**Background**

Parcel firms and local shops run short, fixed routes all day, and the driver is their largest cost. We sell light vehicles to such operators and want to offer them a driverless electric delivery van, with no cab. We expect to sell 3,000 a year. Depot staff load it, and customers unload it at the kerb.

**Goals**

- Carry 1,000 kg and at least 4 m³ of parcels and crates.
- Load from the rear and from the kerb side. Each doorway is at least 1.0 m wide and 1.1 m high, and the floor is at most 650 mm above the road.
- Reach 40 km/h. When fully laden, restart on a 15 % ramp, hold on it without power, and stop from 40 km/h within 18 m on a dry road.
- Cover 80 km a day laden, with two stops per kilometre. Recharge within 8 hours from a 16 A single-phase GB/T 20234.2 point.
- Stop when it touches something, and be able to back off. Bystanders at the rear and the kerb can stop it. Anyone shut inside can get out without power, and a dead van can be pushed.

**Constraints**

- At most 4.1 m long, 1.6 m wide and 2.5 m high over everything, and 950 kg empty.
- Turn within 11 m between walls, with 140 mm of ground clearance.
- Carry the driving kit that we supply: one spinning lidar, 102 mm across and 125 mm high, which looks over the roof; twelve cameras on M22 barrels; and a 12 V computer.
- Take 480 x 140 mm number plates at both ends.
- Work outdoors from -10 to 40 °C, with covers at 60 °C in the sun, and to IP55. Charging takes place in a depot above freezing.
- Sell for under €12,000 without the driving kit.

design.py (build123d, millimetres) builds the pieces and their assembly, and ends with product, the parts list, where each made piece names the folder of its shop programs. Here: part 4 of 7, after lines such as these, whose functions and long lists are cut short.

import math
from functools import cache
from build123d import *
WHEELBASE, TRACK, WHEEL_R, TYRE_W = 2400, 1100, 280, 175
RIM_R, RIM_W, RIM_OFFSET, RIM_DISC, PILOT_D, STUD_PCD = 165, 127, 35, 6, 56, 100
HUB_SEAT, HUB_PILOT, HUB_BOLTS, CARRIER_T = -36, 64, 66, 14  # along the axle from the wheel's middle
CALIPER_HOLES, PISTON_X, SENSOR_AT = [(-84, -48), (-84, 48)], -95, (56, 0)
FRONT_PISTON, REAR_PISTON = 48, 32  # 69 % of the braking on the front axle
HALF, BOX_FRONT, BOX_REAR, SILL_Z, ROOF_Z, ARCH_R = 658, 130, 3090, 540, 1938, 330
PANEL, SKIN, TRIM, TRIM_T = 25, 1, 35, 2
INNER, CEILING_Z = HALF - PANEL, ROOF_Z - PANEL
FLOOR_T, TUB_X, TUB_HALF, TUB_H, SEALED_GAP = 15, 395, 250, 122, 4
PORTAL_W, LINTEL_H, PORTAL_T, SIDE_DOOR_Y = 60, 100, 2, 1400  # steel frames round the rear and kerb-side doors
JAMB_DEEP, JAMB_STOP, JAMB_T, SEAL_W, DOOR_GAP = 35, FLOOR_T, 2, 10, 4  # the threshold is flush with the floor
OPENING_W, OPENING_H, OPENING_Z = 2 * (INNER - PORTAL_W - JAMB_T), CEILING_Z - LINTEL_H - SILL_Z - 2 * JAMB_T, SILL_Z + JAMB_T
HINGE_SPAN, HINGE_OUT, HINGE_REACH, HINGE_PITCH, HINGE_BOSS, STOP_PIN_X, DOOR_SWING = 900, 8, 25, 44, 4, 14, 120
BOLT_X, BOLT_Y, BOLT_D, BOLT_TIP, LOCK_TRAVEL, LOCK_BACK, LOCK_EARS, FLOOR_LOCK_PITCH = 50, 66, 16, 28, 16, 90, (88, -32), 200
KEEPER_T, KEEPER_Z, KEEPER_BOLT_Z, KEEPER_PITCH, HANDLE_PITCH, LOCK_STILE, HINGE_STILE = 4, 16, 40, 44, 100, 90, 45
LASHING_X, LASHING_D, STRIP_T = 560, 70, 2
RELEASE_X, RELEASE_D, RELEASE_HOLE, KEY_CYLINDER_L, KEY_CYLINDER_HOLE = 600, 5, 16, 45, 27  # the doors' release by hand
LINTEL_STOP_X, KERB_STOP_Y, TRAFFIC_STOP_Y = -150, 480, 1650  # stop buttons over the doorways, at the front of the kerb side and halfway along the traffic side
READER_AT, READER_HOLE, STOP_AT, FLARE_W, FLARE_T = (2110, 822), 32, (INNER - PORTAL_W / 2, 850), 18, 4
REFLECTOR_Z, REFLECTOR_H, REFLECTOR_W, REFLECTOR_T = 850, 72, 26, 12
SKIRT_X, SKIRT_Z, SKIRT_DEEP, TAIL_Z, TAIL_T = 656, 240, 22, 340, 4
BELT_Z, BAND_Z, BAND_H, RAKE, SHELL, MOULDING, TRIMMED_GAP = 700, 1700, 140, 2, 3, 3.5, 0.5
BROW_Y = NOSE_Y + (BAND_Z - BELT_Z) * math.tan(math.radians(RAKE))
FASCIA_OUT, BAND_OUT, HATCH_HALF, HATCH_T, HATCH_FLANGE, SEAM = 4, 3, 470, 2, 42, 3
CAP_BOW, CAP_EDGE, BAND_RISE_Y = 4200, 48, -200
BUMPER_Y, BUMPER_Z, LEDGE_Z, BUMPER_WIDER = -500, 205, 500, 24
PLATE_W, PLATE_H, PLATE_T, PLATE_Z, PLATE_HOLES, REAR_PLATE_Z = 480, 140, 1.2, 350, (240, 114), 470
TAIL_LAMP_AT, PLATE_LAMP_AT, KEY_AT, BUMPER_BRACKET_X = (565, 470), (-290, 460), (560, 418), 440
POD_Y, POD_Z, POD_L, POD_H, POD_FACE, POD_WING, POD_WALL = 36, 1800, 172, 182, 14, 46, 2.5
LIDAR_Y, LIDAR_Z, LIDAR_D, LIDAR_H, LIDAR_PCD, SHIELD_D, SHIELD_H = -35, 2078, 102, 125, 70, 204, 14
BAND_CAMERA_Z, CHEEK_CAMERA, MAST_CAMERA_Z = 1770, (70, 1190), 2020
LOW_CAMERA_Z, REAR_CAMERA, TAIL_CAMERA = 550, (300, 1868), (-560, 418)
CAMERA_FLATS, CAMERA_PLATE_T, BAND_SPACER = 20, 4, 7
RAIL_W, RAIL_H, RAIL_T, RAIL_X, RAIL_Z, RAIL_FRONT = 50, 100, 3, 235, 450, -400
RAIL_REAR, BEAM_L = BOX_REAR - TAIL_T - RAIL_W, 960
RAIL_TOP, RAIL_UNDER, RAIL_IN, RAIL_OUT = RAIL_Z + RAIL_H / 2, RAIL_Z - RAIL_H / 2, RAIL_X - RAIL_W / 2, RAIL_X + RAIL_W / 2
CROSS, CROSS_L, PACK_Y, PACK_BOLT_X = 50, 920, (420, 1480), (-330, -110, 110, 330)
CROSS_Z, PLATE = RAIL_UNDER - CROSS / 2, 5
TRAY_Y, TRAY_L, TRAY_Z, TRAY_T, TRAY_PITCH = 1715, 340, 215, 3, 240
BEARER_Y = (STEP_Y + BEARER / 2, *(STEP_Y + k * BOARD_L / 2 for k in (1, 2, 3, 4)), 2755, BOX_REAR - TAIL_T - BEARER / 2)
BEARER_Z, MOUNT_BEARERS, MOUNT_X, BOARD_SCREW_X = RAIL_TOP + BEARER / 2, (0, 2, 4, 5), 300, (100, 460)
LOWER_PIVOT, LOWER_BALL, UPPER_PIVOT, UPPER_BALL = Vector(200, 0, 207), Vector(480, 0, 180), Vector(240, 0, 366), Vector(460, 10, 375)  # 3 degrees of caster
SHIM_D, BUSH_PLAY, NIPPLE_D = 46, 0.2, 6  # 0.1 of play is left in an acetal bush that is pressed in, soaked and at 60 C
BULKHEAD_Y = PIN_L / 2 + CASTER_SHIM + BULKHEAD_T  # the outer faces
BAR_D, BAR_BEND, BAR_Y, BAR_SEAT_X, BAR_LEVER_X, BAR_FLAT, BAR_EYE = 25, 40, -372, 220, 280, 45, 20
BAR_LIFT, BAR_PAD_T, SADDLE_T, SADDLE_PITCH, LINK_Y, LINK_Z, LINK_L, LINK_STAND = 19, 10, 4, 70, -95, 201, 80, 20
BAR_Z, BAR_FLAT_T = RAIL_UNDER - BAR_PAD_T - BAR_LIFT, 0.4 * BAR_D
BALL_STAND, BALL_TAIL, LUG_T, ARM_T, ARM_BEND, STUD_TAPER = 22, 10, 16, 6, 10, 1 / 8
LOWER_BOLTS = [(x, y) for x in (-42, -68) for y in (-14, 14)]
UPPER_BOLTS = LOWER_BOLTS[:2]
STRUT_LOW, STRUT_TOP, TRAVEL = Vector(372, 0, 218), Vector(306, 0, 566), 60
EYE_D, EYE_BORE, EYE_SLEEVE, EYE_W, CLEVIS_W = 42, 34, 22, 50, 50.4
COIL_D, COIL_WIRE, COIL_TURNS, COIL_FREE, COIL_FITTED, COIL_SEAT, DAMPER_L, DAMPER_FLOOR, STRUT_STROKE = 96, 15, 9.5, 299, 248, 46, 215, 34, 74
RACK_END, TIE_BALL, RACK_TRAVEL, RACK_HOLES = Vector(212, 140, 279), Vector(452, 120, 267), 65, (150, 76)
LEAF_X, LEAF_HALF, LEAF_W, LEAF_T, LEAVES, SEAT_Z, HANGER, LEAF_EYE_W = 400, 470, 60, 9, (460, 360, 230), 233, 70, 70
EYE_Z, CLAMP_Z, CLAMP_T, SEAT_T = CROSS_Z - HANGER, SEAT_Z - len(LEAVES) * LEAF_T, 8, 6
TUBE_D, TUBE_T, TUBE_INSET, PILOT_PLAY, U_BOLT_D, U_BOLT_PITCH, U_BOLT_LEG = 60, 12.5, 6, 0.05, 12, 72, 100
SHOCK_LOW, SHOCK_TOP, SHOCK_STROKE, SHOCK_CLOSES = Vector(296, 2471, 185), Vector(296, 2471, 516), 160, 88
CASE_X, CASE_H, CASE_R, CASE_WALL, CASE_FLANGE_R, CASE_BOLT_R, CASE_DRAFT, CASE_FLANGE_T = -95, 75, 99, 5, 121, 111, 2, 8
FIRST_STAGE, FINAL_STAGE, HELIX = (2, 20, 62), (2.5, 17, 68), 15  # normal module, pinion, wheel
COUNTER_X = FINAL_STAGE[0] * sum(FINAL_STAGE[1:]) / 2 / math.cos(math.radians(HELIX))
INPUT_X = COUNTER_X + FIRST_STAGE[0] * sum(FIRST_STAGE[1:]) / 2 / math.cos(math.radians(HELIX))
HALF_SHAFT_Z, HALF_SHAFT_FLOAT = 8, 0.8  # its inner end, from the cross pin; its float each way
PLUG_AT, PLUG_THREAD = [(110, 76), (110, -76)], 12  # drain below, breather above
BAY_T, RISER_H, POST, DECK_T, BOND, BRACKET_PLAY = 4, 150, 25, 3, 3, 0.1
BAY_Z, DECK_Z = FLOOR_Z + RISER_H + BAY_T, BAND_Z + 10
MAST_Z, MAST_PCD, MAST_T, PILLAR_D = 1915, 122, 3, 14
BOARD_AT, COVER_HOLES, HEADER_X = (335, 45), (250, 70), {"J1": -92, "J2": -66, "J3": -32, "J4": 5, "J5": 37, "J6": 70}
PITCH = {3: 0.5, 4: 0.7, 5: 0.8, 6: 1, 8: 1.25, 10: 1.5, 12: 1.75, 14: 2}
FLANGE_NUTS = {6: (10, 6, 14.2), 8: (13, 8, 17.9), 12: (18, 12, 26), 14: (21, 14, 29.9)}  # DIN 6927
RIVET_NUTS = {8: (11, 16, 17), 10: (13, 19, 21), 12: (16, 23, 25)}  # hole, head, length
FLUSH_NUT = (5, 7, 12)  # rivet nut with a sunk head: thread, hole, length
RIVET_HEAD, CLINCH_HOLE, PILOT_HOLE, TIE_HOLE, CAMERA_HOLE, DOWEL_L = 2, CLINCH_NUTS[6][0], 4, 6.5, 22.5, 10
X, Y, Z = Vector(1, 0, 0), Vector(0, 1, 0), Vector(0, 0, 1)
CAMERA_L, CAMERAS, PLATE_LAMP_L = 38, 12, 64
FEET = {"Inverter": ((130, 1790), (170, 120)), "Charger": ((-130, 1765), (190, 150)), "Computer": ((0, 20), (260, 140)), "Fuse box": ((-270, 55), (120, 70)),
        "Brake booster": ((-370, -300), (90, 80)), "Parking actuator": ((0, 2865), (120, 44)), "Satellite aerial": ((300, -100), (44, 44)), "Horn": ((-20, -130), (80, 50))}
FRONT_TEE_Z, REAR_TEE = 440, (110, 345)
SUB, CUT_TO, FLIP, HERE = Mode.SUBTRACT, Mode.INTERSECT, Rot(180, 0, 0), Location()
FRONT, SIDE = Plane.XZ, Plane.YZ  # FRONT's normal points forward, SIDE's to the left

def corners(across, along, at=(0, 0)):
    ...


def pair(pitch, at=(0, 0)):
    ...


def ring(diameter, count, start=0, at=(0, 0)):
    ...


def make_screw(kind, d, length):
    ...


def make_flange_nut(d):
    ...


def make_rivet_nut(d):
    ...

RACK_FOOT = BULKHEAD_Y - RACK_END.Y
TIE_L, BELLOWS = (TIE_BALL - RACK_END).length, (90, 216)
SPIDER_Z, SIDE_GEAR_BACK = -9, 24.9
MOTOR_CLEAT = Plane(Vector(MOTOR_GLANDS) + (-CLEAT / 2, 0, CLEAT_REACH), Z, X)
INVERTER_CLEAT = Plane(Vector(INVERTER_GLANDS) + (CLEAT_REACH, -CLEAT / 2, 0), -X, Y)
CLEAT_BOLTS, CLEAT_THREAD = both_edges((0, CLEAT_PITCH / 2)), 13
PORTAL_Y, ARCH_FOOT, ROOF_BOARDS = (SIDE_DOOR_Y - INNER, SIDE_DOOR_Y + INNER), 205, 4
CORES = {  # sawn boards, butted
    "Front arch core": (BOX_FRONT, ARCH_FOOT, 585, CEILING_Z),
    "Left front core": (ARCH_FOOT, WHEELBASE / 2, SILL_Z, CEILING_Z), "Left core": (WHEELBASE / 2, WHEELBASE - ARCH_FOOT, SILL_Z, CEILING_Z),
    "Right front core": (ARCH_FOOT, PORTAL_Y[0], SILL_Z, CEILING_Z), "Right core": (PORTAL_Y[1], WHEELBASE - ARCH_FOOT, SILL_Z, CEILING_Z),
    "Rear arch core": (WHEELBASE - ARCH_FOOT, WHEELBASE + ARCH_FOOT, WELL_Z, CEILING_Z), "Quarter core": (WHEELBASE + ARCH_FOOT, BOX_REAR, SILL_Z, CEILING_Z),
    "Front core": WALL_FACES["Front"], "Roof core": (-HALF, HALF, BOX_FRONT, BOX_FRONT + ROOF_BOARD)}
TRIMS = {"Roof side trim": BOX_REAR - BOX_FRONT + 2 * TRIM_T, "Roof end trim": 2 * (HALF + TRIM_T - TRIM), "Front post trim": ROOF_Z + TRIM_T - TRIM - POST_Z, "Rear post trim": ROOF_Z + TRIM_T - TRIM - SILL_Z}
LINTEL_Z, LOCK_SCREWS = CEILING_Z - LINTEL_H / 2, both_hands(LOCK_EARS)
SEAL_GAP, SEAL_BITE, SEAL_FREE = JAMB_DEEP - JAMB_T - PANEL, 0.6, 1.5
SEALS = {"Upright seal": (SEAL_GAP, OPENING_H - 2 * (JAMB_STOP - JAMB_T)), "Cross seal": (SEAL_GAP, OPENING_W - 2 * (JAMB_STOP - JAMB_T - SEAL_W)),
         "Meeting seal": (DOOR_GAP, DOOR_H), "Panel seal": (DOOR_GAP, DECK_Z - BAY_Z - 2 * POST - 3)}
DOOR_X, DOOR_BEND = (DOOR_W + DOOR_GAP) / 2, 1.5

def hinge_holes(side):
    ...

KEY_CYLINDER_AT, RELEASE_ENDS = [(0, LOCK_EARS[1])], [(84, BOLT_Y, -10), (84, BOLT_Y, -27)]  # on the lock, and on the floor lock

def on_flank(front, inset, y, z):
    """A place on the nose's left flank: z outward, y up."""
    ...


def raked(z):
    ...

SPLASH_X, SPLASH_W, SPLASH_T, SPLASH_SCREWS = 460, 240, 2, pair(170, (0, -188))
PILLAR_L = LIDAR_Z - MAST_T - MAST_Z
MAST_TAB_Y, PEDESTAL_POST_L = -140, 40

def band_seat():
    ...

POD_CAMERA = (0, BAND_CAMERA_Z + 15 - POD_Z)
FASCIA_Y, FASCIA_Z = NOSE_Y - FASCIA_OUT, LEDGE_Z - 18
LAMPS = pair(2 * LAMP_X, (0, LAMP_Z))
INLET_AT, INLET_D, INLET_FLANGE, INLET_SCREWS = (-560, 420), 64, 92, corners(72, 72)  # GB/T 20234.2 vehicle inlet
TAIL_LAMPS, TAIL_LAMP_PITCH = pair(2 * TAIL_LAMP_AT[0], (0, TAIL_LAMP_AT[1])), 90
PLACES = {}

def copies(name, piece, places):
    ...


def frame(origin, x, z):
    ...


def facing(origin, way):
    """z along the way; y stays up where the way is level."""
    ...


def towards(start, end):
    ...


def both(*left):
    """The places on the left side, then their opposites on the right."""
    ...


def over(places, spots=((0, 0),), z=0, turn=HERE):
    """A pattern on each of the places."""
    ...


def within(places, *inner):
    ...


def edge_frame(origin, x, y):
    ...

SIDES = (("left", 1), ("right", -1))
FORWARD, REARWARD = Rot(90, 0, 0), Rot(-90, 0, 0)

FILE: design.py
RAILS, END_BEAMS = [Pos(s * RAIL_X, 0, RAIL_Z) for _, s in SIDES], [Pos(0, y, RAIL_Z) for y in (RAIL_FRONT - RAIL_W / 2, RAIL_REAR + RAIL_W / 2)]
BALL_JOINTS = both(Pos(LOWER_BALL), Pos(UPPER_BALL) * FLIP)
STRUTS, SHOCKS = both(towards(STRUT_LOW, STRUT_TOP)), both(frame(SHOCK_LOW, Y, Z))
STRUT_EYES, SHOCK_EYES = both(facing(STRUT_LOW, Y), facing(STRUT_TOP, -Y)), both(facing(SHOCK_LOW, X), facing(SHOCK_TOP, X))
LUG_Y, BAR_SEATS = (CLEVIS_W + PLATE) / 2, both(frame((BAR_SEAT_X, BAR_Y, BAR_Z), Y, -Z))
DROP_LINKS = [facing((s * (BAR_LEVER_X + BAR_FLAT_T / 2 + LINK_STAND), LINK_Y, LINK_Z), X * -s) for _, s in SIDES]
LINK_BALLS = over(DROP_LINKS, [(0, 0), (0, LINK_L)])
RACK, TIE_RODS = [Pos(0, RACK_END.Y, RACK_END.Z)], both(towards(RACK_END, TIE_BALL))
WHEELS = both(frame((TRACK / 2, 0, WHEEL_R), Y, X), frame((TRACK / 2, WHEELBASE, WHEEL_R), -Y, X))
AXLE = Pos(0, WHEELBASE, WHEEL_R)
REDUCER = AXLE * frame((CASE_X, 0, 0), -Y, X)
HALVES = [REDUCER, REDUCER * FLIP]
COUNTER, MOTOR = [REDUCER * Pos(COUNTER_X, 0)], [REDUCER * Pos(INPUT_X, 0, CASE_H)]
HALF_TOOTH = Rot(0, 0, 180 / FIRST_STAGE[1])
SIDE_GEARS = within([REDUCER * Pos(0, 0, SPIDER_Z)], HERE, FLIP)
SPRING_SEATS = both(Pos(LEAF_X, WHEELBASE, SEAT_Z))
FRONT_EYES, REAR_EYES = (both(facing((LEAF_X, WHEELBASE + k * LEAF_HALF, EYE_Z), X)) for k in (-1, 1))
SHACKLE_PINS = [Pos(0, 0, HANGER) * place for place in REAR_EYES]
CHEEK_X = (LEAF_EYE_W + PLATE) / 2
TRAY_BOLTS = both(*(facing((RAIL_OUT, y, RAIL_Z), X) for y, _ in pair(TRAY_PITCH, (TRAY_Y, 0))))
PACK_BOLTS = [facing((x, y, CROSS_Z - CROSS / 2), -Z) for y in PACK_Y for x in PACK_BOLT_X]
BODY_BOLTS = [facing((x, BEARER_Y[k], RAIL_TOP), -Z) for k in MOUNT_BEARERS for x in (MOUNT_X, -MOUNT_X)]
BUMP_STOPS = both(facing((LEAF_X, WHEELBASE, RAIL_UNDER), -Z))
TEES = [facing((0, -BULKHEAD_Y, FRONT_TEE_Z), -Y), facing((REAR_TEE[0], WHEELBASE + TUBE_D / 2 + PLATE, REAR_TEE[1]), Y)]
FLOORS = {"Inverter": TRAY_Z + TRAY_T, "Charger": TRAY_Z + TRAY_T, "Computer": BAY_Z, "Fuse box": BAY_Z, "Brake booster": BAY_Z, "Parking actuator": RAIL_UNDER, "Satellite aerial": DECK_Z + DECK_T,
          "Horn": BAY_Z - BAY_T}
UNITS = {name: [Pos(*FEET[name][0], z)] for name, z in FLOORS.items()}
CLEATS = [UNITS["Inverter"][0] * INVERTER_CLEAT.location, MOTOR[0] * MOTOR_CLEAT.location]
BOARDS = [Pos(0, BEARER_Y[k], SILL_Z + FLOOR_T / 2) * turn for k in (1, 3, 5) for turn in (HERE, Rot(0, 180, 0))]
WALLS = {"Left": SIDE.offset(INNER).location, "Right front": SIDE.offset(-HALF).location, "Right": SIDE.offset(-HALF).location, "Front": FRONT.offset(-BOX_FRONT - PANEL).location, "Roof": Pos(0, 0, CEILING_Z)}
TRIM_X, TRIM_Z, TRIM_ENDS = HALF + TRIM_T, ROOF_Z + TRIM_T, ((BOX_FRONT - TRIM_T, Y), (BOX_REAR + TRIM_T, -Y))
OPENINGS = [frame((0, BOX_REAR, OPENING_Z), -X, Z), frame((-HALF, SIDE_DOOR_Y, OPENING_Z), -Y, Z)]
LEAVES_AT = within(OPENINGS, Pos(0, 0, OPENING_H / 2), Pos(0, 0, OPENING_H / 2) * Rot(0, 180, 0))
HEADS_AT = within(LEAVES_AT, Rot(0, 90, 0))
DOORS = within(LEAVES_AT, frame((DOOR_X, 0, 0), X, Y))
HINGES = within(LEAVES_AT, *(Pos((OPENING_W - DOOR_GAP) / 2, -HINGE_OUT, k * HINGE_SPAN / 2) for k in (-1, 1)))
LOCKS = over(OPENINGS, z=OPENING_H, turn=Rot(0, 180, 0))
KEEPERS = within(LEAVES_AT, Pos(BOLT_X, 0, -OPENING_H / 2), Pos(BOLT_X, 0, OPENING_H / 2) * Rot(0, 180, 0))
DOOR_POSTS, LINTELS = over(LEAVES_AT, [(INNER - PORTAL_W / 2, PANEL / 2)]), over(OPENINGS, [(0, PANEL / 2)], LINTEL_Z - OPENING_Z)
LASHINGS = [Pos(s * LASHING_X, BEARER_Y[k], SILL_Z) for k in (1, 3, 5) for _, s in SIDES]
SEAL_IN = JAMB_STOP - JAMB_T - SEAL_W / 2
POD = on_flank(BROW_Y, -BAND_OUT, POD_Y, POD_Z)
HEADLAMPS = [facing((x, FASCIA_Y, z), -Y) for x, z in LAMPS[::-1]]
REAR_LAMPS = [facing((x, BOX_REAR, z), Y) for x, z in TAIL_LAMPS[::-1]]
PLATES = [facing((0, BUMPER_Y, PLATE_Z), -Y), facing((0, BOX_REAR, REAR_PLATE_Z), Y)]
LIDAR, STOP = [Pos(0, LIDAR_Y, LIDAR_Z)], facing((STOP_AT[0], BOX_REAR, STOP_AT[1]), Y)
MORE_STOPS = [*over(within(OPENINGS, FORWARD), [(LINTEL_STOP_X, LINTEL_Z - OPENING_Z)]), facing((-HALF, KERB_STOP_Y, STOP_AT[1]), -X), facing((HALF, TRAFFIC_STOP_Y, STOP_AT[1]), X)]  # no open leaf covers these
RELEASE_HOLES = over(OPENINGS, [(RELEASE_X, BOLT_Y)], FLOOR_T - JAMB_T)
KEY_SWITCH, PLATE_LAMP = (facing((x, BOX_REAR, z), Y) for x, z in (KEY_AT, PLATE_LAMP_AT))
SKIRTS = [facing((side * SKIRT_X, WHEELBASE / 2, 0), X * side) for _, side in SIDES]
INLET, SPLASH_SHIELDS = over(SKIRTS[1:], [INLET_AT]), over([HERE], pair(2 * SPLASH_X))
CONTROLLER = [Pos(*BOARD_AT, BAY_Z)]
BAND_CAMERAS, POD_CAMERAS = [facing((0, BROW_Y - BAND_OUT, BAND_CAMERA_Z), -Y), *both(band_seat())], both(POD * Pos(*POD_CAMERA, POD_FACE))
REAR_CAMERAS, BRACKET_DEEP = both(facing((REAR_CAMERA[0], BOX_REAR, REAR_CAMERA[1]), Y)), SHELL + BAND_SPACER
CAMERA_SEATS = [  # place, and the thickness that its nut clamps
    (BAND_CAMERAS[0], BRACKET_DEEP + CAMERA_PLATE_T),
    (facing((0, MAST_TAB_Y, MAST_CAMERA_Z), -Y), MAST_T),
    *((place, BRACKET_DEEP + CAMERA_PLATE_T) for place in BAND_CAMERAS[1:]),
    *((place, POD_FACE + BRACKET_DEEP + CAMERA_PLATE_T) for place in POD_CAMERAS),
    *((place, SHELL + BRACKET_PLAY + CAMERA_PLATE_T) for place in both(on_flank(raked(CHEEK_CAMERA[1]), 0, *CHEEK_CAMERA))),
    (facing((0, FASCIA_Y, LOW_CAMERA_Z), -Y), MOULDING),
    *((place, PANEL + PORTAL_T) for place in REAR_CAMERAS),
    (facing((TAIL_CAMERA[0], BOX_REAR, TAIL_CAMERA[1]), Y), TAIL_T)]
PANEL_NUTS = [*CAMERA_SEATS, (STOP, PANEL), (KEY_SWITCH, TAIL_T), (PLATE_LAMP, TAIL_T + RAIL_W), *((place, PANEL) for place in MORE_STOPS)]

# Screws that go into a tapped hole come with a thread-locking patch
SCREWS = {
    "Pivot bolt": ("DIN6921", 12, 35), "Saddle bolt": ("DIN6921", 8, 12), "Lower joint bolt": ("DIN6921", 10, 20), "Upper joint bolt": ("DIN6921", 10, 20), "Damper bolt": ("DIN6921", 12, 80), "Rack bolt": ("DIN6921", 10, 25),
    "Hub screw": ("ISO4762", 10, 25), "Caliper screw": ("ISO4762", 10, 25), "Ring gear bolt": ("DIN6921", 10, 30), "Case bolt": ("ISO4762", 8, 30),
    "Axle tube screw": ("ISO4762", 10, 25), "Motor screw": ("ISO4762", 8, 25), "Spring bolt": ("DIN6921", 12, 100),
    "Tee bolt": ("DIN6921", 6, 35), "Tray bolt": ("DIN6921", 8, 20), "Power unit bolt": ("DIN6921", 6, 12), "Actuator bolt": ("DIN6921", 6, 16),
    "Battery bolt": ("DIN6921", 10, 30), "Body bolt": ("DIN6921", 12, 30), "Floor screw": ("TAPPING", 4.8, 25), "Leg bolt": ("DIN6921", 8, 20),
    "Hinge bolt": ("DIN6921", 6, 35), "Handle screw": ("ISO7380", 6, 35), "Post bolt": ("DIN6921", 6, 12), "Lock screw": ("DIN6921", 8, 25), "Bay unit bolt": ("DIN6921", 6, 12),
    "Strap bolt": ("DIN6921", 6, 12), "Board screw": ("ISO7380", 3, 6), "Cover screw": ("TAPPING", 4.8, 13), "Panel screw": ("ISO7380", 5, 16),
    "Lidar screw": ("ISO7380", 6, 12), "Pillar screw": ("ISO7380", 6, 12), "Shield screw": ("ISO7380", 4, 10), "Post screw": ("ISO7380", 4, 10), "Headlamp screw": ("DIN6921", 5, 30),
    "Fascia screw": ("ISO7380", 5, 20), "Front plate screw": ("ISO7380", 5, 10), "Rear plate screw": ("ISO7380", 5, 16), "Skirt screw": ("TAPPING", 4.8, 13),
    "Rear bumper screw": ("ISO7380", 5, 16), "Edge screw": ("TAPPING", 4.8, 16), "Tail lamp bolt": ("DIN6921", 6, 12), "Bumper screw": ("ISO7380", 5, 10),
    "Floor lock screw": ("ISO7380", 5, 25), "Lashing bolt": ("DIN6921", 10, 25), "Inlet screw": ("ISO7380", 5, 16), "Splash screw": ("TAPPING", 4.8, 13),
    "Tie mount screw": ("TAPPING", 4.8, 13), "Clip bolt": ("DIN6921", 5, 12), "Cleat bolt": ("DIN6921", 5, 35)}
NUTS = {"Ball stud nut": 14, "Tie rod stud nut": 12, "Damper nut": 12, "U-bolt nut": 12, "Spring nut": 12, "Case nut": 8, "Leg nut": 8, "Tee nut": 6, "Earth nut": 8, "Keeper nut": 6, "Link nut": 12}
BLIND_NUTS = {"Tray rivet nut": 8, "Stop rivet nut": 8, "Battery rivet nut": 10, "Body rivet nut": 12, "Lashing rivet nut": 10, "Lock rivet nut": 8}


def fasteners(name, places):
    piece = make_screw(*SCREWS[name]) if name in SCREWS else make_flange_nut(NUTS[name]) if name in NUTS else make_rivet_nut(BLIND_NUTS[name])
    return copies(name, piece, places)


def skins_of(wall):
    return [WALLS[wall], WALLS[wall] * Pos(0, 0, PANEL - SKIN)]


def on_cap(spots):
    return [Pos(x, BOX_FRONT, ROOF_Z + TRIM_T - CAP_BOW) * Rot(math.degrees(math.asin((BOX_FRONT - y) / CAP_BOW)), 0, 0) * Pos(0, 0, CAP_BOW) for x, y in spots]


def post_trims(name, y, way):
    return [edge_frame((s * TRIM_X, y, TRIM_Z - TRIM - TRIMS[name] / 2), X * -s, way) for _, s in SIDES]


def half_shaft_length(side):
    return TRACK / 2 - side * (CASE_X + SPIDER_Z) - HALF_SHAFT_Z - HALF_SHAFT_FLOAT


def share(k, of, *names):
    """The k-th of so many equal shares of each piece's copies."""
    return [f"{name}-{i + 1}" for name in names for i in range(k * len(PLACES[name]) // of, (k + 1) * len(PLACES[name]) // of)]


def every(*names):
    return share(0, 1, *names)


def place_of(copy):
    name, _, number = copy.rpartition("-")
    return PLACES[name][int(number) - 1]


def point_on(place, point=(0, 0, 0)):
    return (place * Pos(*point)).position


def way_on(place, way=Z):
    return point_on(place, way) - place.position

# ---------------------------------------------------------------- parts list

STEEL, GEAR_STEEL, ALUMINIUM, PROFILE = "structural steel S355", "case-hardening steel 16MnCr5", "aluminium 5052-H32", "aluminium 6063-T6"
MADE = {
    (STEEL, "black paint"): [
        "Rail", "End beam", "Cross tube", "Bulkhead", "Web plate", "Drag strut", "Bar pad", "Tower plate", "Spring hanger", "Shackle hanger", "Shackle eye", "Outrigger",
        "Shock bracket", "Body mount", "Nose leg", "Bumper bracket", "Actuator plate", "Lamp carrier", "Lower arm", "Upper arm", "Link lug", "Seat web",
        "Pivot sleeve", "Strut lug", "Long axle tube", "Short axle tube", "Tube flange", "Axle end", "Spring seat", "Shock lug", "Tee tab", "Shackle plate", "Clamp plate"],
    ("mild steel S235", "black paint"): ["Bearer", "Short bearer", "Side sill", "Rear sill", "Skirt stay", "Inlet bracket", "Bumper beam", "Tail beam"],
    ("mild steel S235", "white paint"): ["Door post", "Button post", "Rear lintel", "Side lintel", "Camera key plate"],
    ("mild steel S235", "zinc steel"): ["Keeper", "Battery strap"],
    ("steel C45", "zinc steel"): ["Pivot pin", "U-bolt"],
    ("cast steel", "black paint"): ["Left knuckle", "Right knuckle"],
    ("spring steel", "black paint"): ["Coil spring"],
    ("alloy steel 42CrMo4", "black paint"): ["Anti-roll bar"],
    ("cast iron", "cast iron"): ["Brake disc"],
    ("aluminium A380", "aluminium"): ["Motor side case", "Far side case"],
    (GEAR_STEEL, "steel"): ["Input shaft", "Countershaft", "Counter gear", "Ring gear"],
    (ALUMINIUM, "aluminium"): ["Power tray", "Lidar plate"],
    (ALUMINIUM, "white paint"): [*(f"{wall} skin" for wall in WALLS), "Left lining", "Right lining",
                                 "Door pan", "Door liner", "Front panel", "Bay floor", "Sensor deck", "Lidar bracket", "Band bracket", "Pod bracket", "Cheek bracket"],
    (ALUMINIUM, "black paint"): ["Splash shield"],
    (ALUMINIUM, "#5fb58a paint"): ["Number plate"],
    (PROFILE, "white paint"): [*TRIMS, "Upright jamb", "Cross jamb", "Hoop post", "Rear hoop post", "Head rail"],
    (PROFILE, "black paint"): ["Riser"],
    ("foam", "white foam"): [*CORES, "Door core"],
    ("foam", "black foam"): ["Panel gasket"],
    ("pine", "pine"): ["Lock stile", "Hinge stile"],
    ("plywood", "plywood"): ["Floor board", "Threshold board", "Lock board", "Rear floor board"],
    ("ABS", "black plastic"): ["Wheel tub"],
    ("ASA", "white plastic"): ["Left cheek", "Right cheek", "Roof cap", "Pedestal"],
    ("ASA", "light grey plastic"): ["Lidar shield"],
    ("ASA", "black plastic"): ["Left pod", "Right pod", "Band", "Rear bumper"],
    ("PP", "black plastic"): ["Bumper", "Fascia", "Left skirt", "Right skirt"],
    ("PC-ABS V0", "dark grey plastic"): ["Controller cover"],
    ("FR4", "green"): ["Controller board"]}


def thread(d, start, end, spots=((0, 0),), plane=Plane.XY, male=False, pitch=None):
    return [{"male": male, "d": d, "pitch": pitch or PITCH[d], "from": plane.from_local_coords((u, v, start)), "to": plane.from_local_coords((u, v, end))} for u, v in spots]


def bought(what, material, *parts):
    """The parts of one unit: name, finish, grams and threads."""
    return {name: {"bought": what, "material": material, "finish": finish, "grams": grams, **({"threads": threads} if threads else {})} for name, finish, grams, *threads in parts}


def tapped_feet(unit, way=1):
    return thread(6, 0, way * 12, corners(*FEET[unit][1]))


def parts_list():
    pieces = {name: {"folder": name.lower().replace(" ", "_").replace("-", "_"), "material": material, "finish": finish} for (material, finish), names in MADE.items() for name in names}
    zinc, black, plastic = "zinc steel", "black paint", "black plastic"
    for name, (kind, d, length) in SCREWS.items():
        if kind == "DIN6921":
            grams = round(make_screw(kind, d, length).volume * 0.00785)
            pieces |= bought(f"hex flange bolt M{d} x {length}, class 8.8, zinc plated, DIN 6921", "steel, class 8.8", (name, zinc, grams, *thread(d, min(40 - length, 0), -length, male=True)))
        else:
            pieces[name] = {"bought": f"{kind} {'' if kind == 'TAPPING' else 'M'}{d}x{length}", "finish": black if kind == "TAPPING" or d == 5 else zinc}
    pieces["Panel screw"]["finish"] = "white paint"
    for name, d in NUTS.items():
        pieces |= bought(f"all-metal locking flange nut M{d}, class 8, zinc plated, DIN 6927", "steel, class 8", (name, zinc, round(make_flange_nut(d).volume * 0.00785), *thread(d, 0, FLANGE_NUTS[d][1])))
    for name, d in BLIND_NUTS.items():
        pieces |= bought(f"blind rivet nut M{d}, flat head, steel", zinc, (name, zinc, round(make_rivet_nut(d).volume * 0.00785), *thread(d, RIVET_HEAD, RIVET_HEAD - RIVET_NUTS[d][2])))
    stud = BALL_STAND + LUG_T
    for unit in (
        bought("light-truck tyre 175/65 R13 LT, 8 ply, 670 kg", "rubber", ("Tyre", "black rubber", 8200)),
        bought("steel wheel 13 x 5J, offset 35, 4 x 100", "steel", ("Rim", "dark grey paint", 5800)),
        bought("wheel nut M12 x 1.5", "steel", ("Wheel nut", zinc, 30, *thread(12, 0, 16, pitch=1.5))),
        bought("sealed double-row wheel hub bearing unit with a magnetic tone ring, splined, 4 x 100", "bearing steel", ("Hub housing", "steel", 1150, *thread(10, HUB_SEAT, HUB_SEAT + 12, corners(HUB_BOLTS, HUB_BOLTS))),
               ("Hub flange", "steel", 1900, *thread(12, RIM_OFFSET, 60, ring(STUD_PCD, 4), male=True, pitch=1.5))),
        bought(f"floating brake caliper with pads, {FRONT_PISTON} piston", "cast iron", ("Front caliper", zinc, 2400, *thread(10, HUB_SEAT, HUB_SEAT + 14, CALIPER_HOLES))),
        bought(f"floating brake caliper with pads and parking cam, {REAR_PISTON} piston", "cast iron", ("Rear caliper", zinc, 2300, *thread(10, HUB_SEAT, HUB_SEAT + 14, CALIPER_HOLES))),
        bought("Hall wheel speed sensor M10, two-wire", "stainless steel", ("Speed sensor", plastic, 45, *thread(10, 0, -20, male=True))),
        bought("flanged suspension bush 20 x 30 x 40 with grease grooves", "acetal (POM)", ("Pivot bush", plastic, 24)),
        bought("V-ring for a 37 seat, 34 bore when free", "rubber NBR", ("Pivot seal", "black rubber", 2)),
        bought("grease nipple M6 x 1, DIN 71412 A", "steel", ("Grease nipple", zinc, 3, *thread(NIPPLE_D, 0, -4, male=True))),
        bought(f"anti-roll bar link {LINK_L} with two booted ball joints M12", "steel", ("Drop link", black, 130), ("Link stud", zinc, 60, *thread(12, LINK_STAND, LINK_STAND + 25, male=True))),
        bought(f"alignment shim washer 12.5 x {SHIM_D}, chosen from 1 to 3 thick", "steel", ("Caster shim", zinc, 24)),
        bought(f"anti-roll bar bush {BAR_D}, polyurethane", "rubber PU", ("Bar bush", "black rubber", 35)),
        bought(f"saddle for an anti-roll bar bush {BAR_D}", "steel", ("Bar saddle", zinc, 145)),
        bought("flanged shackle bush 20 x 30 x 33, polyurethane", "rubber PU", ("Shackle bush", "black rubber", 17)),
        bought("shackle sleeve 12 x 20 x 70", "steel", ("Shackle sleeve", zinc, 108)),
        *(bought(f"suspension ball joint M14 for {len(bolts)} bolts, booted", "steel", (f"{level} ball joint", black, grams, *thread(10, -BALL_TAIL, 3, bolts)),
                 (f"{level} ball stud", "steel", 150, *thread(14, stud - 3, stud + 17, male=True))) for level, bolts, grams in (("Lower", LOWER_BOLTS, 510), ("Upper", UPPER_BOLTS, 390))),
        bought(f"coil-over shock absorber, {STRUT_STROKE} stroke, with bump and rebound stops", "steel", ("Strut tube", black, 1500), ("Strut rod", "chrome", 850)),
        bought(f"telescopic shock absorber, {SHOCK_STROKE} stroke, with rebound stop", "steel", ("Shock tube", black, 1250), ("Shock rod", "chrome", 500)),
        bought("damper eye bush 22 x 34 x 50, polyurethane 95 Shore A", "rubber PU", ("Damper bush", "black rubber", 30)),
        bought("damper eye sleeve 12 x 22 x 50", "steel", ("Damper sleeve", zinc, 103)),
        bought("rack and pinion steering gear with 18:1 worm reducer, angle sensor and brushless motor 12 V 500 W, IP67 sockets", "steel",
               ("Rack housing", "aluminium", 2300, *thread(10, -RACK_FOOT, -RACK_FOOT - 18, corners(*RACK_HOLES), FRONT)), ("Rack bar", "steel", 1800), ("Steering pinion", "steel", 450),
               ("Steering motor", black, 2100), ("Steering rotor", "steel", 900), ("Tie rod", black, 300, *thread(14, TIE_L - 80, TIE_L - 28, male=True, pitch=1.5))),
        bought("tie rod end ball joint M12, booted", "steel", ("Tie rod end", black, 170, *thread(14, -60, -24, plane=SIDE, pitch=1.5)), ("Tie rod stud", "steel", 95, *thread(12, stud - 3, stud + 15, male=True))),
        bought("steering rack bellows with clips", "rubber", ("Bellows", "black rubber", 45)),
        bought("brake pipe tee M10 x 1", "brass", ("Brake tee", "brass", 110)),
        bought("open bevel differential gearbox, 18-tooth side gears", "steel", ("Differential carrier", "cast iron", 2700), ("Side gear", "steel", 170)),
        bought("deep-groove ball bearing 6204, 20 x 47 x 14", "bearing steel", ("Bearing outer ring", "steel", 55), ("Bearing inner ring", "steel", 50)),
        bought("cylindrical roller bearing NJ 204 E, 20 x 47 x 14, 22 kN static", "bearing steel", ("Roller outer ring", "steel", 60), ("Roller inner ring", "steel", 55)),
        bought("bearing shim 56 x 62, chosen in steps of 0.05", "steel", ("Bearing shim", "steel", 5)),
        bought("taper roller bearing 32007, 35 x 62 x 18", "bearing steel", ("Taper bearing cup", "steel", 140), ("Taper bearing cone", "steel", 85)),
        bought("rotary shaft seal 20 x 35 x 7, type A, nbr", "rubber NBR", ("Input seal", "black rubber", 8)),
        bought("rotary shaft seal 25 x 40 x 7, type A, nbr", "rubber NBR", ("Axle seal", "black rubber", 10)),
        bought("parallel key 8 x 7 x 20, DIN 6885 A", "steel", ("Key", "steel", 8)),
        bought("magnetic drain plug M12 x 1.5", "steel", ("Drain plug", zinc, 20, *thread(12, 0, -PLUG_THREAD, male=True, pitch=1.5))),
        bought("filler plug with sealed breather M12 x 1.5", "brass", ("Breather", "brass", 24, *thread(12, 0, -PLUG_THREAD, male=True, pitch=1.5))),
        bought(f"splined half shaft 25 x {half_shaft_length(1):.0f}, 18 teeth", "alloy steel 42CrMo4", ("Long half shaft", "steel", 2480)),
        bought(f"splined half shaft 25 x {half_shaft_length(-1):.0f}, 18 teeth", "alloy steel 42CrMo4", ("Short half shaft", "steel", 1615)),
        bought("permanent-magnet traction motor 96 V 7.5 kW, 15 kW and 90 N m peak, with resolver and thermistor", "steel",
               ("Motor stator", "aluminium", 19000, *thread(5, 0, -CLEAT_THREAD, CLEAT_BOLTS, MOTOR_CLEAT)), ("Motor rotor", "steel", 7400)),
        bought("three-leaf spring 60 x 940 with rubber bushes, 120 N/mm", "spring steel", ("Leaf spring", black, 9600)),
        bought("progressive bump stop 50 x 58, M8, cellular polyurethane, 15 kN at 38", "rubber PU", ("Bump stop", "black rubber", 80, *thread(8, 0, -16, male=True))),
        bought("LiFePO4 battery pack 96 V 18.4 kWh with BMS protection, thermistors, 150 A drive fuse, 50 A charge fuse, precharge, drive and charge contactors, interlock loop and service disconnect", "steel", ("Traction battery", "dark grey paint", 160000)),
        bought("traction inverter 96 V 250 A, CAN, with wired enable and direction inputs", "aluminium", ("Inverter", "aluminium", 4200, *tapped_feet("Inverter"), *thread(5, 0, -CLEAT_THREAD, CLEAT_BOLTS, INVERTER_CLEAT))),
        bought("on-board charger 3.3 kW with CP and CC pilot inputs and DC-DC converter 13.8 V 50 A, IP67 sockets", "aluminium", ("Charger", "aluminium", 5600, *tapped_feet("Charger"))),
        bought("AC charge inlet 16 A with cap and four-screw flange, GB/T 20234.2", "PA6", ("Charge inlet", plastic, 320)),
        bought("electric brake booster 12 V 300 W, ball screw actuator with tandem master cylinder and two-channel ABS", "aluminium", ("Brake booster", "aluminium", 6400, *tapped_feet("Brake booster")), ("Brake plunger", "steel", 350)),
        bought("spring-applied parking brake cable actuator, released by a motor 12 V 100 W and held off by a magnet, with a manual wind-off, CAN", "aluminium",
               ("Parking actuator", plastic, 2900, *tapped_feet("Parking actuator", -1)), ("Parking puller", "steel", 130)),
        bought("driving computer 12 V 120 W, 275 TOPS, with 12 camera inputs, modem, satellite receiver and inertial unit", "aluminium", ("Computer", "dark grey paint", 4800, *tapped_feet("Computer"))),
        bought("sealed fuse and relay box 12 V with a 100 A main fuse, a relay for the computer and an isolator", "PA6", ("Fuse box", plastic, 700, *tapped_feet("Fuse box"))),
        bought("AGM battery 12 V 33 Ah", "PP", ("Auxiliary battery", "dark grey plastic", 10200)),
        bought("spinning lidar, 32 lines, 12 V 12 W", "aluminium", ("Lidar", black, 1050, *thread(6, 0, 12, ring(LIDAR_PCD, 3, 30)), *thread(4, LIDAR_H, LIDAR_H - 9, ring(LIDAR_PCD, 3, 30)))),
        bought("round standoff M6 x 160 with a hexagon, male and female", "stainless steel", ("Pillar", "steel", 180, *thread(6, 0, -10, male=True), *thread(6, PILLAR_L, PILLAR_L - 14))),
        bought("satellite and cellular aerial", "ASA", ("Satellite aerial", plastic, 190, *tapped_feet("Satellite aerial"))),
        bought("sealed GMSL camera on an M22 barrel with two flats, powered over its coax", "aluminium", ("Camera", black, 45, *thread(22, 0, -CAMERA_L, male=True, pitch=1.5))),
        bought("panel nut M22 x 1.5", "PA6", ("Panel nut", plastic, 2, *thread(22, 0, 5, pitch=1.5))),
        bought("spacer ring 22.5 x 34 x 7", "aluminium", ("Band spacer", "aluminium", 10)),
        bought("spacer ring 22.5 x 34 x 21.5", "aluminium", ("Pod spacer", "aluminium", 30)),
        bought("sealed emergency stop button 22 mm, 40 mm head, twist release, two NC contacts", "PA6", ("Stop button", "red plastic", 60, *thread(22, 0, -CAMERA_L, male=True, pitch=1.5))),
        bought("LED headlamp 12 V 20 W with light ring", "PC", ("Headlamp", "dark grey plastic", 420), ("Lamp ring", "white plastic", 60)),
        bought("compression spring 1.4 x 9 x 24 free, 14 N/mm", "stainless spring steel 301", ("Aiming spring", "steel", 2)),
        bought("push-in trim clip with a barbed peg, for a 6.5 hole, grip 7", "PA6", ("Wing clip", plastic, 1)),
        bought("LED tail, stop, turn and reversing lamp 12 V 8 W", "PC", ("Tail lamp", "red plastic", 130, *thread(6, 0, 12, pair(TAIL_LAMP_PITCH)))),
        bought("LED number plate lamp 12 V 1 W on an M22 stem", "PC", ("Plate lamp", plastic, 60, *thread(22, 0, -PLATE_LAMP_L, male=True, pitch=1.5))),
        bought("sealed key switch 22 mm, off and on", "stainless steel", ("Key switch", "steel", 70, *thread(22, 0, -CAMERA_L, male=True, pitch=1.5))),
        bought("sealed electronic horn with low-speed sounder 12 V 15 W", "PA6", ("Horn", plastic, 420, *tapped_feet("Horn", -1))),
        bought("safety contact edge 30 x 12 on a bent rail, NC", "aluminium", ("Front contact edge", "black rubber", 600)),
        bought("safety contact edge 30 x 50 on a rail, NC", "aluminium", ("Rear contact edge", "black rubber", 1100)),
        bought("self-adhesive RFID card reader 12 V 1 W, RS-485", "PC", ("Card reader", plastic, 70)),
        bought("twin slam latch 12 V 12 W, sprung bolts with an actuator and a sensor each, and a release by inside knob or key with a cable outlet", "steel", ("Lock", zinc, 900, *thread(22, -PANEL - RIVET_HEAD, -KEY_CYLINDER_L - 2, KEY_CYLINDER_AT, FRONT, pitch=1.5)),
               ("Latch", "steel", 70)),
        bought("screw-in key cylinder M22 x 1.5 with a weather shutter", "stainless steel", ("Key cylinder", "steel", 160, *thread(22, -PANEL - RIVET_HEAD, -KEY_CYLINDER_L, male=True, pitch=1.5))),
        bought("sprung bolt lock 12 V 12 W, sealed, drawn by its actuator or by a release cable, with sensor", "steel",
               ("Floor lock", zinc, 650, *thread(5, -JAMB_T, -JAMB_T - 12, pair(FLOOR_LOCK_PITCH, (0, BOLT_Y)))), ("Lock bolt", "steel", 220)),
        bought("cup head square neck bolt M6 x 40, class 8.8, DIN 603", "steel, class 8.8", ("Keeper bolt", "white paint", 12, *thread(6, -22, -40, male=True))),
        bought("recessed lashing ring, 5 kN, ISO 27956", "steel", ("Lashing ring", zinc, 240)),
        *(bought(f"self-adhesive hollow EPDM sponge seal {SEAL_W} x {SEAL_FREE * gap:g}, {length:g} off the roll", "foam", (name, "black foam", round(0.025 * length))) for name, (gap, length) in SEALS.items()),
        *(bought(f"wheel arch flare strip {FLARE_W} wide, off the roll, {name.lower()}", "rubber EPDM", (f"{name} flare", "black rubber", 40)) for name in ("Left front", "Right front", "Rear")),
        bought(f"rubber strip {PANEL - SKIN} x {TRIM_T}, off the roll", "rubber EPDM", ("Well strip", "black rubber", 27)),
        bought(f"self-adhesive side reflector {REFLECTOR_H} x {REFLECTOR_W}", "PC", ("Side reflector", "red plastic", 14)),
        *(bought(f"polyurethane adhesive sealant, {name.lower()}", "rubber PU", (name, "black rubber", grams))
          for name, grams in (("Floor seam", 200), ("Tub seam", 55), ("Left cheek bead", 110), ("Right cheek bead", 110))),
        bought("polyurethane seam sealant, black", "rubber PU", ("Cap seam", "black rubber", 55)),
        bought("polyurethane seam sealant, white", "rubber PU", ("Cheek seam", "white rubber", 50)),
        bought("surface torque hinge 72 x 70, 6 N m, with a stop heel, tapped M6 from behind", "stainless steel",
               *((name, "white paint", 180, *thread(6, -HINGE_OUT, HINGE_BOSS - 1, hinge_holes(side), FRONT)) for name, side in (("Hinge base", 1), ("Hinge leaf", -1)))),
        bought("bow handle 100 with brass inserts M6", "PA6", ("Door handle", plastic, 50, *thread(6, 0, 13, [(0, k * HANDLE_PITCH / 2) for k in (-1, 1)], FRONT))),
        bought("push-in cable tie mount with a barbed peg, for a 3 wall", "PA6", ("Rail tie mount", plastic, 2)),
        bought("self-adhesive cable tie mount", "PA6", ("Tie mount", plastic, 2)),
        bought("screw-on cable tie mount", "PA6", ("Screwed tie mount", plastic, 2)),
        bought("rubber-lined P-clip 6 x 12, DIN 3016", "stainless steel", ("Hose clip", "steel", 7)),
        bought("four-way split cable cleat with flared rubber inserts", "PA6-GF30", ("Cable cleat", plastic, 75)),
        bought(f"cable grommet for a {RELEASE_HOLE} hole, {FLOOR_T} panel", "rubber EPDM", ("Floor grommet", "black rubber", 3)),
        bought(f"blind grommet for a {RELEASE_HOLE} hole, {FLOOR_T} panel", "rubber EPDM", ("Blind grommet", "black rubber", 3)),
        bought("membrane grommet for a 50 hole, 4 panel", "rubber EPDM", ("Grommet", "black rubber", 11)),
        bought("membrane grommet for a 40 hole, 3 panel", "rubber EPDM", ("Cap grommet", "black rubber", 7)),
        bought("membrane grommet for a 20 hole, 3 panel", "rubber EPDM", ("Pillar grommet", "black rubber", 3)),
        bought("open grommet for a 50 hole, 3 panel", "rubber EPDM", ("Deck grommet", "black rubber", 7)),
        *(bought("blind rivet nut M5, sunk head, steel", zinc, (name, zinc, 2, *thread(FLUSH_NUT[0], 0, FLUSH_NUT[2]))) for name in ("Beam rivet nut", "Plate rivet nut", "Panel rivet nut", "Clip rivet nut")),
        bought("hexagon standoff M4 x 40, male and female", "stainless steel", ("Pedestal post", "steel", 13, *thread(4, 0, -6, male=True), *thread(4, PEDESTAL_POST_L, PEDESTAL_POST_L - 10))),
        bought("weld stud M8 x 16 with an 18 flange for an earth lug, copper plated", "mild steel S235", ("Earth stud", "copper plated steel", 7, *thread(8, 2, 16, male=True))),
        bought("open grommet 50 for a 25 wall", "rubber EPDM", ("Wall grommet", "black rubber", 18)),
    ):
        pieces |= unit
    for name, size in (("Dowel", "ISO2338 6x10"), ("Stop pin", "ISO2338 6x10"), ("Tie rod lock nut", "ISO4035 M14x1.5"),
                       ("Panel stud", "STUD M6x20"), ("Bracket clinch nut", "CLINCH M6"), ("Standoff", "STANDOFF M3x8"),
                       ("Strap nut", "CLINCH M6"), ("Post nut", "CLINCH M4")):
        pieces[name] = {"bought": size}
    return pieces


# ---------------------------------------------------------------- what is joined, and what moves

def each(kind, name, host):
    """Joins the copies of one piece, in equal shares, to those of another."""
    hosts = every(host) if isinstance(host, str) else host
    return [[copy, one, kind] for k, one in enumerate(hosts) for copy in share(k, len(hosts), name)]


def across(kind, these, those):
    return [[a, b, kind] for a in these for b in those]


ARMS = ["Lower arm-1", "Upper arm-1", "Lower arm-2", "Upper arm-2"]
CASES, TUBES, HALF_SHAFTS = ["Motor side case-1", "Far side case-1"], ["Long axle tube-1", "Short axle tube-1"], ["Long half shaft-1", "Short half shaft-1"]
KNUCKLES, CHEEKS, BEADS, PODS = (["Left " + name, "Right " + name] for name in ("knuckle-1", "cheek-1", "cheek bead-1", "pod-1"))
EYE_PINS = ("Damper sleeve", "Damper bolt", "Damper nut")
CALIPERS = ["Front caliper-1", "Rear caliper-1", "Front caliper-2", "Rear caliper-2"]
INNER_SKINS, OUTER_SKINS = ["Left lining-1", "Right lining-1"], ["Left skin-1", "Right skin-1"]
WALL_SKINS = {wall: [f"{wall} skin-1", f"{wall} skin-2"] for wall in WALLS} | {"Left": [INNER_SKINS[0], OUTER_SKINS[0]], "Right": [OUTER_SKINS[1], INNER_SKINS[1]]}
WALL_CORES = {"Left": ["Front arch core-1", "Left front core-1", "Left core-1", "Rear arch core-1", "Quarter core-1"], "Right front": ["Front arch core-2", "Right front core-1"],
              "Right": ["Right core-1", "Rear arch core-2", "Quarter core-2"], "Front": ["Front core-1"], "Roof": [f"Roof core-{k + 1}" for k in range(ROOF_BOARDS)]}
FLOOR = ["Floor board-1", "Threshold board-1", "Floor board-2", "Lock board-1", "Rear floor board-1", "Rear floor board-2"]
POSTS, HEADS = ["Door post-1", "Button post-1", "Door post-2", "Door post-3"], ["Rear lintel-1", "Side lintel-1"]
DOOR_NAMES, LOCK_NAMES = ("rear right door", "rear left door", "side front door", "side rear door"), ("rear lock", "side lock")
LATCH_NAMES = [name.replace("door", "latch") for name in DOOR_NAMES]


def meeting_seal(door):
    return [] if door % 2 else share(door // 2, 2, "Meeting seal")


def joins():
    bearers = every("Bearer")
    welds = [  # MIG; the earth studs by drawn arc
        *across("weld", every("Rail"), every("End beam", "Cross tube", "Bulkhead", "Tower plate")),
        *across("weld", every("Web plate"), every("Bulkhead")), *across("weld", every("Drag strut"), ["Bulkhead-1", "End beam-1"]),
        *each("weld", "Bar pad", "Rail"), *each("weld", "Link lug", "Lower arm"),
        *each("weld", "Spring hanger", ["Cross tube-3"]), *each("weld", "Shackle hanger", ["Cross tube-4"]), *each("weld", "Shackle hanger", "Shackle eye"),
        *each("weld", "Outrigger", "Rail"), *each("weld", "Shock bracket", "Outrigger"), *each("weld", "Body mount", "Rail"),
        *across("weld", every("Nose leg", "Bumper bracket", "Lamp carrier"), ["End beam-1"]), ["Actuator plate-1", "Cross tube-4", "weld"], *each("weld", "Earth stud", ["Rail-2", "Rail-2", "Rail-1"]),
        *each("weld", "Pivot sleeve", ARMS), *each("weld", "Strut lug", "Lower arm"),
        *(join for name in ("Tube flange", "Axle end", "Seat web", "Shock lug") for join in each("weld", name, TUBES)), *each("weld", "Seat web", "Spring seat"), ["Tee tab-1", TUBES[0], "weld"],
        *across("weld", bearers[:5], every("Side sill")), *across("weld", bearers[5:], every("Rear sill")),
        *each("weld", "Skirt stay", "Side sill"), ["Inlet bracket-1", "Side sill-2", "weld"], *each("weld", "Bumper bracket", "Bumper beam"), ["Tail beam-1", "End beam-2", "weld"],
        *across("weld", POSTS[:2], [bearers[-1], HEADS[0]]), *across("weld", POSTS[2:], ["Side sill-2", HEADS[1]]), *each("weld", "Camera key plate", HEADS[:1]),
        *across("weld", every("Head rail"), every("Hoop post")), *across("weld", every("Band bracket", "Pod bracket"), every("Sensor deck")), *each("weld", "Cheek bracket", "Rear hoop post"),
        *across("weld", every("Hoop post", "Rear hoop post"), every("Bay floor", "Sensor deck")), ["Lidar bracket-1", "Sensor deck-1", "weld"]]
    fits = [
        *each("crimp", "Tray rivet nut", "Rail"), *each("crimp", "Stop rivet nut", "Outrigger"), *each("crimp", "Battery rivet nut", share(0, 2, "Cross tube")),
        *each("crimp", "Body rivet nut", [bearers[k] for k in MOUNT_BEARERS]), *each("crimp", "Beam rivet nut", ["End beam-2"]), *each("crimp", "Plate rivet nut", bearers[-1:]),
        *each("crimp", "Lashing rivet nut", bearers[1::2]), *each("crimp", "Lock rivet nut", HEADS), *each("crimp", "Panel rivet nut", "Head rail"),
        *each("snap", "Rail tie mount", [host for _, host, _ in RAIL_MOUNTS.values()]), *each("crimp", "Clip rivet nut", [host for _, host, _ in HOSE_CLIPS.values()]),
        *each("press", "Pivot bush", "Pivot sleeve"), *each("press", "Shackle bush", "Shackle eye"),
        *(join for name in ("Lower ball stud", "Upper ball stud", "Tie rod stud") for join in each("press", name, KNUCKLES)),  # its nut draws each tight into a self-locking taper
        *each("press", "Tyre", "Rim"),  # levered over the flange; air through a valve seats its beads
        *each("rests", "Coil spring", "Strut tube"),  # its preload holds it between its seats
        *each("press", "Bellows", "Rack housing"),  # a clip holds each end
        *each("press", "Damper bush", [copy for kind in ("Strut", "Shock") for k in (0, 1) for copy in share(k, 2, f"{kind} tube", f"{kind} rod")]),
        *each("press", "Axle seal", CASES), ["Input seal-1", CASES[0], "press"], *each("press", "Pivot seal", "Pivot bush"),  # rubber bushes and seals are sold oversize and drawn as fitted
        *each("press", "Roller outer ring", CASES), *each("press", "Taper bearing cup", CASES), *each("press", "Dowel", CASES[1:]),
        *each("press", "Bearing inner ring", "Input shaft"), *each("press", "Roller inner ring", "Countershaft"),
        *each("press", "Taper bearing cone", "Differential carrier"), ["Counter gear-1", "Countershaft-1", "press"],
        *each("press", "Bracket clinch nut", "Lidar bracket"), *each("press", "Standoff", "Bay floor"),
        *each("press", "Panel stud", "Bay floor"), *each("press", "Strap nut", "Bay floor"),
        *each("press", "Post nut", "Lidar plate"), *each("press", "Stop pin", "Hinge base"),
        *each("snap", "Grommet", "Bay floor"), *each("snap", "Deck grommet", "Sensor deck"), *each("snap", "Pillar grommet", "Roof cap"), *each("snap", "Cap grommet", "Roof cap"),
        *each("snap", "Wall grommet", ["Front skin-1"]), *each("snap", "Floor grommet", [FLOOR[5], FLOOR[1]]), *each("snap", "Blind grommet", [FLOOR[4]]), *each("snap", "Wing clip", CHEEKS)]
    bonds = [  # polyurethane adhesive
        *(join for wall, cores in WALL_CORES.items() for join in across("glue", WALL_SKINS[wall], cores)),
        *(join for name in ("Door core", "Lock stile", "Hinge stile") for skin in ("Door pan", "Door liner") for join in each("glue", name, skin)),
        *each("glue", "Meeting seal", every("Door pan")[::2]), *each("glue", "Panel seal", "Hoop post"), *each("glue", "Panel gasket", every("Bay floor", "Head rail")),
        *across("glue", FLOOR[::2], INNER_SKINS[:1]), [FLOOR[1], "Right front skin-2", "glue"], *across("glue", FLOOR[3::2], INNER_SKINS[1:]), *across("glue", FLOOR[1:4:2], ["Side sill-2"]),
        *across("glue", FLOOR[4:], ["Short bearer-1", bearers[-1]]), *across("glue", FLOOR[:4], [bearers[2]]), *across("glue", FLOOR[2:], [bearers[4]]), *across("glue", FLOOR, every("Floor seam")),
        *(join for host in ("Wheel tub", INNER_SKINS) for join in each("glue", "Tub seam", host)),
        *each("glue", "Side sill", every("Left core", "Right front core")), *each("glue", "Rear sill", "Quarter core"), *each("glue", "Wheel tub", "Rear floor board"),
        *across("glue", ["Riser-1"], [*FLOOR[:2], "Bay floor-1"]), ["Front core-1", "Bay floor-1", "glue"], *across("glue", every("Rear hoop post", "Sensor deck"), ["Front skin-2"]),
        *across("glue", every("Front core", "Riser"), [INNER_SKINS[0], "Right front skin-2"]),
        *([post, wall, "glue"] for post, wall in zip(POSTS, [*INNER_SKINS[::-1], "Right front core-1", "Right core-1"])),
        *across("glue", [*HEADS, *every("Left core", "Right front core", "Quarter core", "Front core")], ["Roof skin-1"]),
        *(join for name in ("Roof side trim", "Rear post trim", "Card reader", "Rear flare", "Well strip") for join in each("glue", name, OUTER_SKINS)),
        *each("glue", "Well strip", INNER_SKINS), *each("glue", "Side reflector", "Rear post trim"),
        *across("glue", ["Front post trim-1", "Left front flare-1"], OUTER_SKINS[:1]), *across("glue", ["Front post trim-2", "Right front flare-1"], ["Right front skin-1"]),
        *across("glue", every("Roof side trim", "Roof end trim"), ["Roof skin-2"]), *across("glue", ["Roof end trim-1", *every("Front post trim")], ["Front skin-2"]),
        ["Roof end trim-2", HEADS[0], "glue"], *each("glue", "Rear post trim", POSTS[1::-1]), *across("glue", ["Roof end trim-1", "Roof cap-1"], ["Cap seam-1"]),
        *each("glue", "Cheek seam", CHEEKS), *each("glue", "Cheek seam", "Front post trim"),
        *each("glue", "Upright jamb", POSTS), *each("glue", "Cross jamb", [bearers[-1], HEADS[0], "Side sill-2", HEADS[1]]), *each("glue", "Upright seal", "Upright jamb"), *each("glue", "Cross seal", "Cross jamb"),
        *each("glue", "Hoop post", BEADS), *across("glue", BEADS, ["Bay floor-1", "Sensor deck-1"]), *([cheek, bead, "glue"] for cheek, bead in zip(CHEEKS, BEADS)),
        *across("glue", CHEEKS, ["Band-1"]), *across("glue", [*PODS, "Roof cap-1"], ["Band-1"]),
        *each("glue", "Tie mount", [host for _, host, _ in STUCK_MOUNTS.values()])]
    return welds + fits + bonds
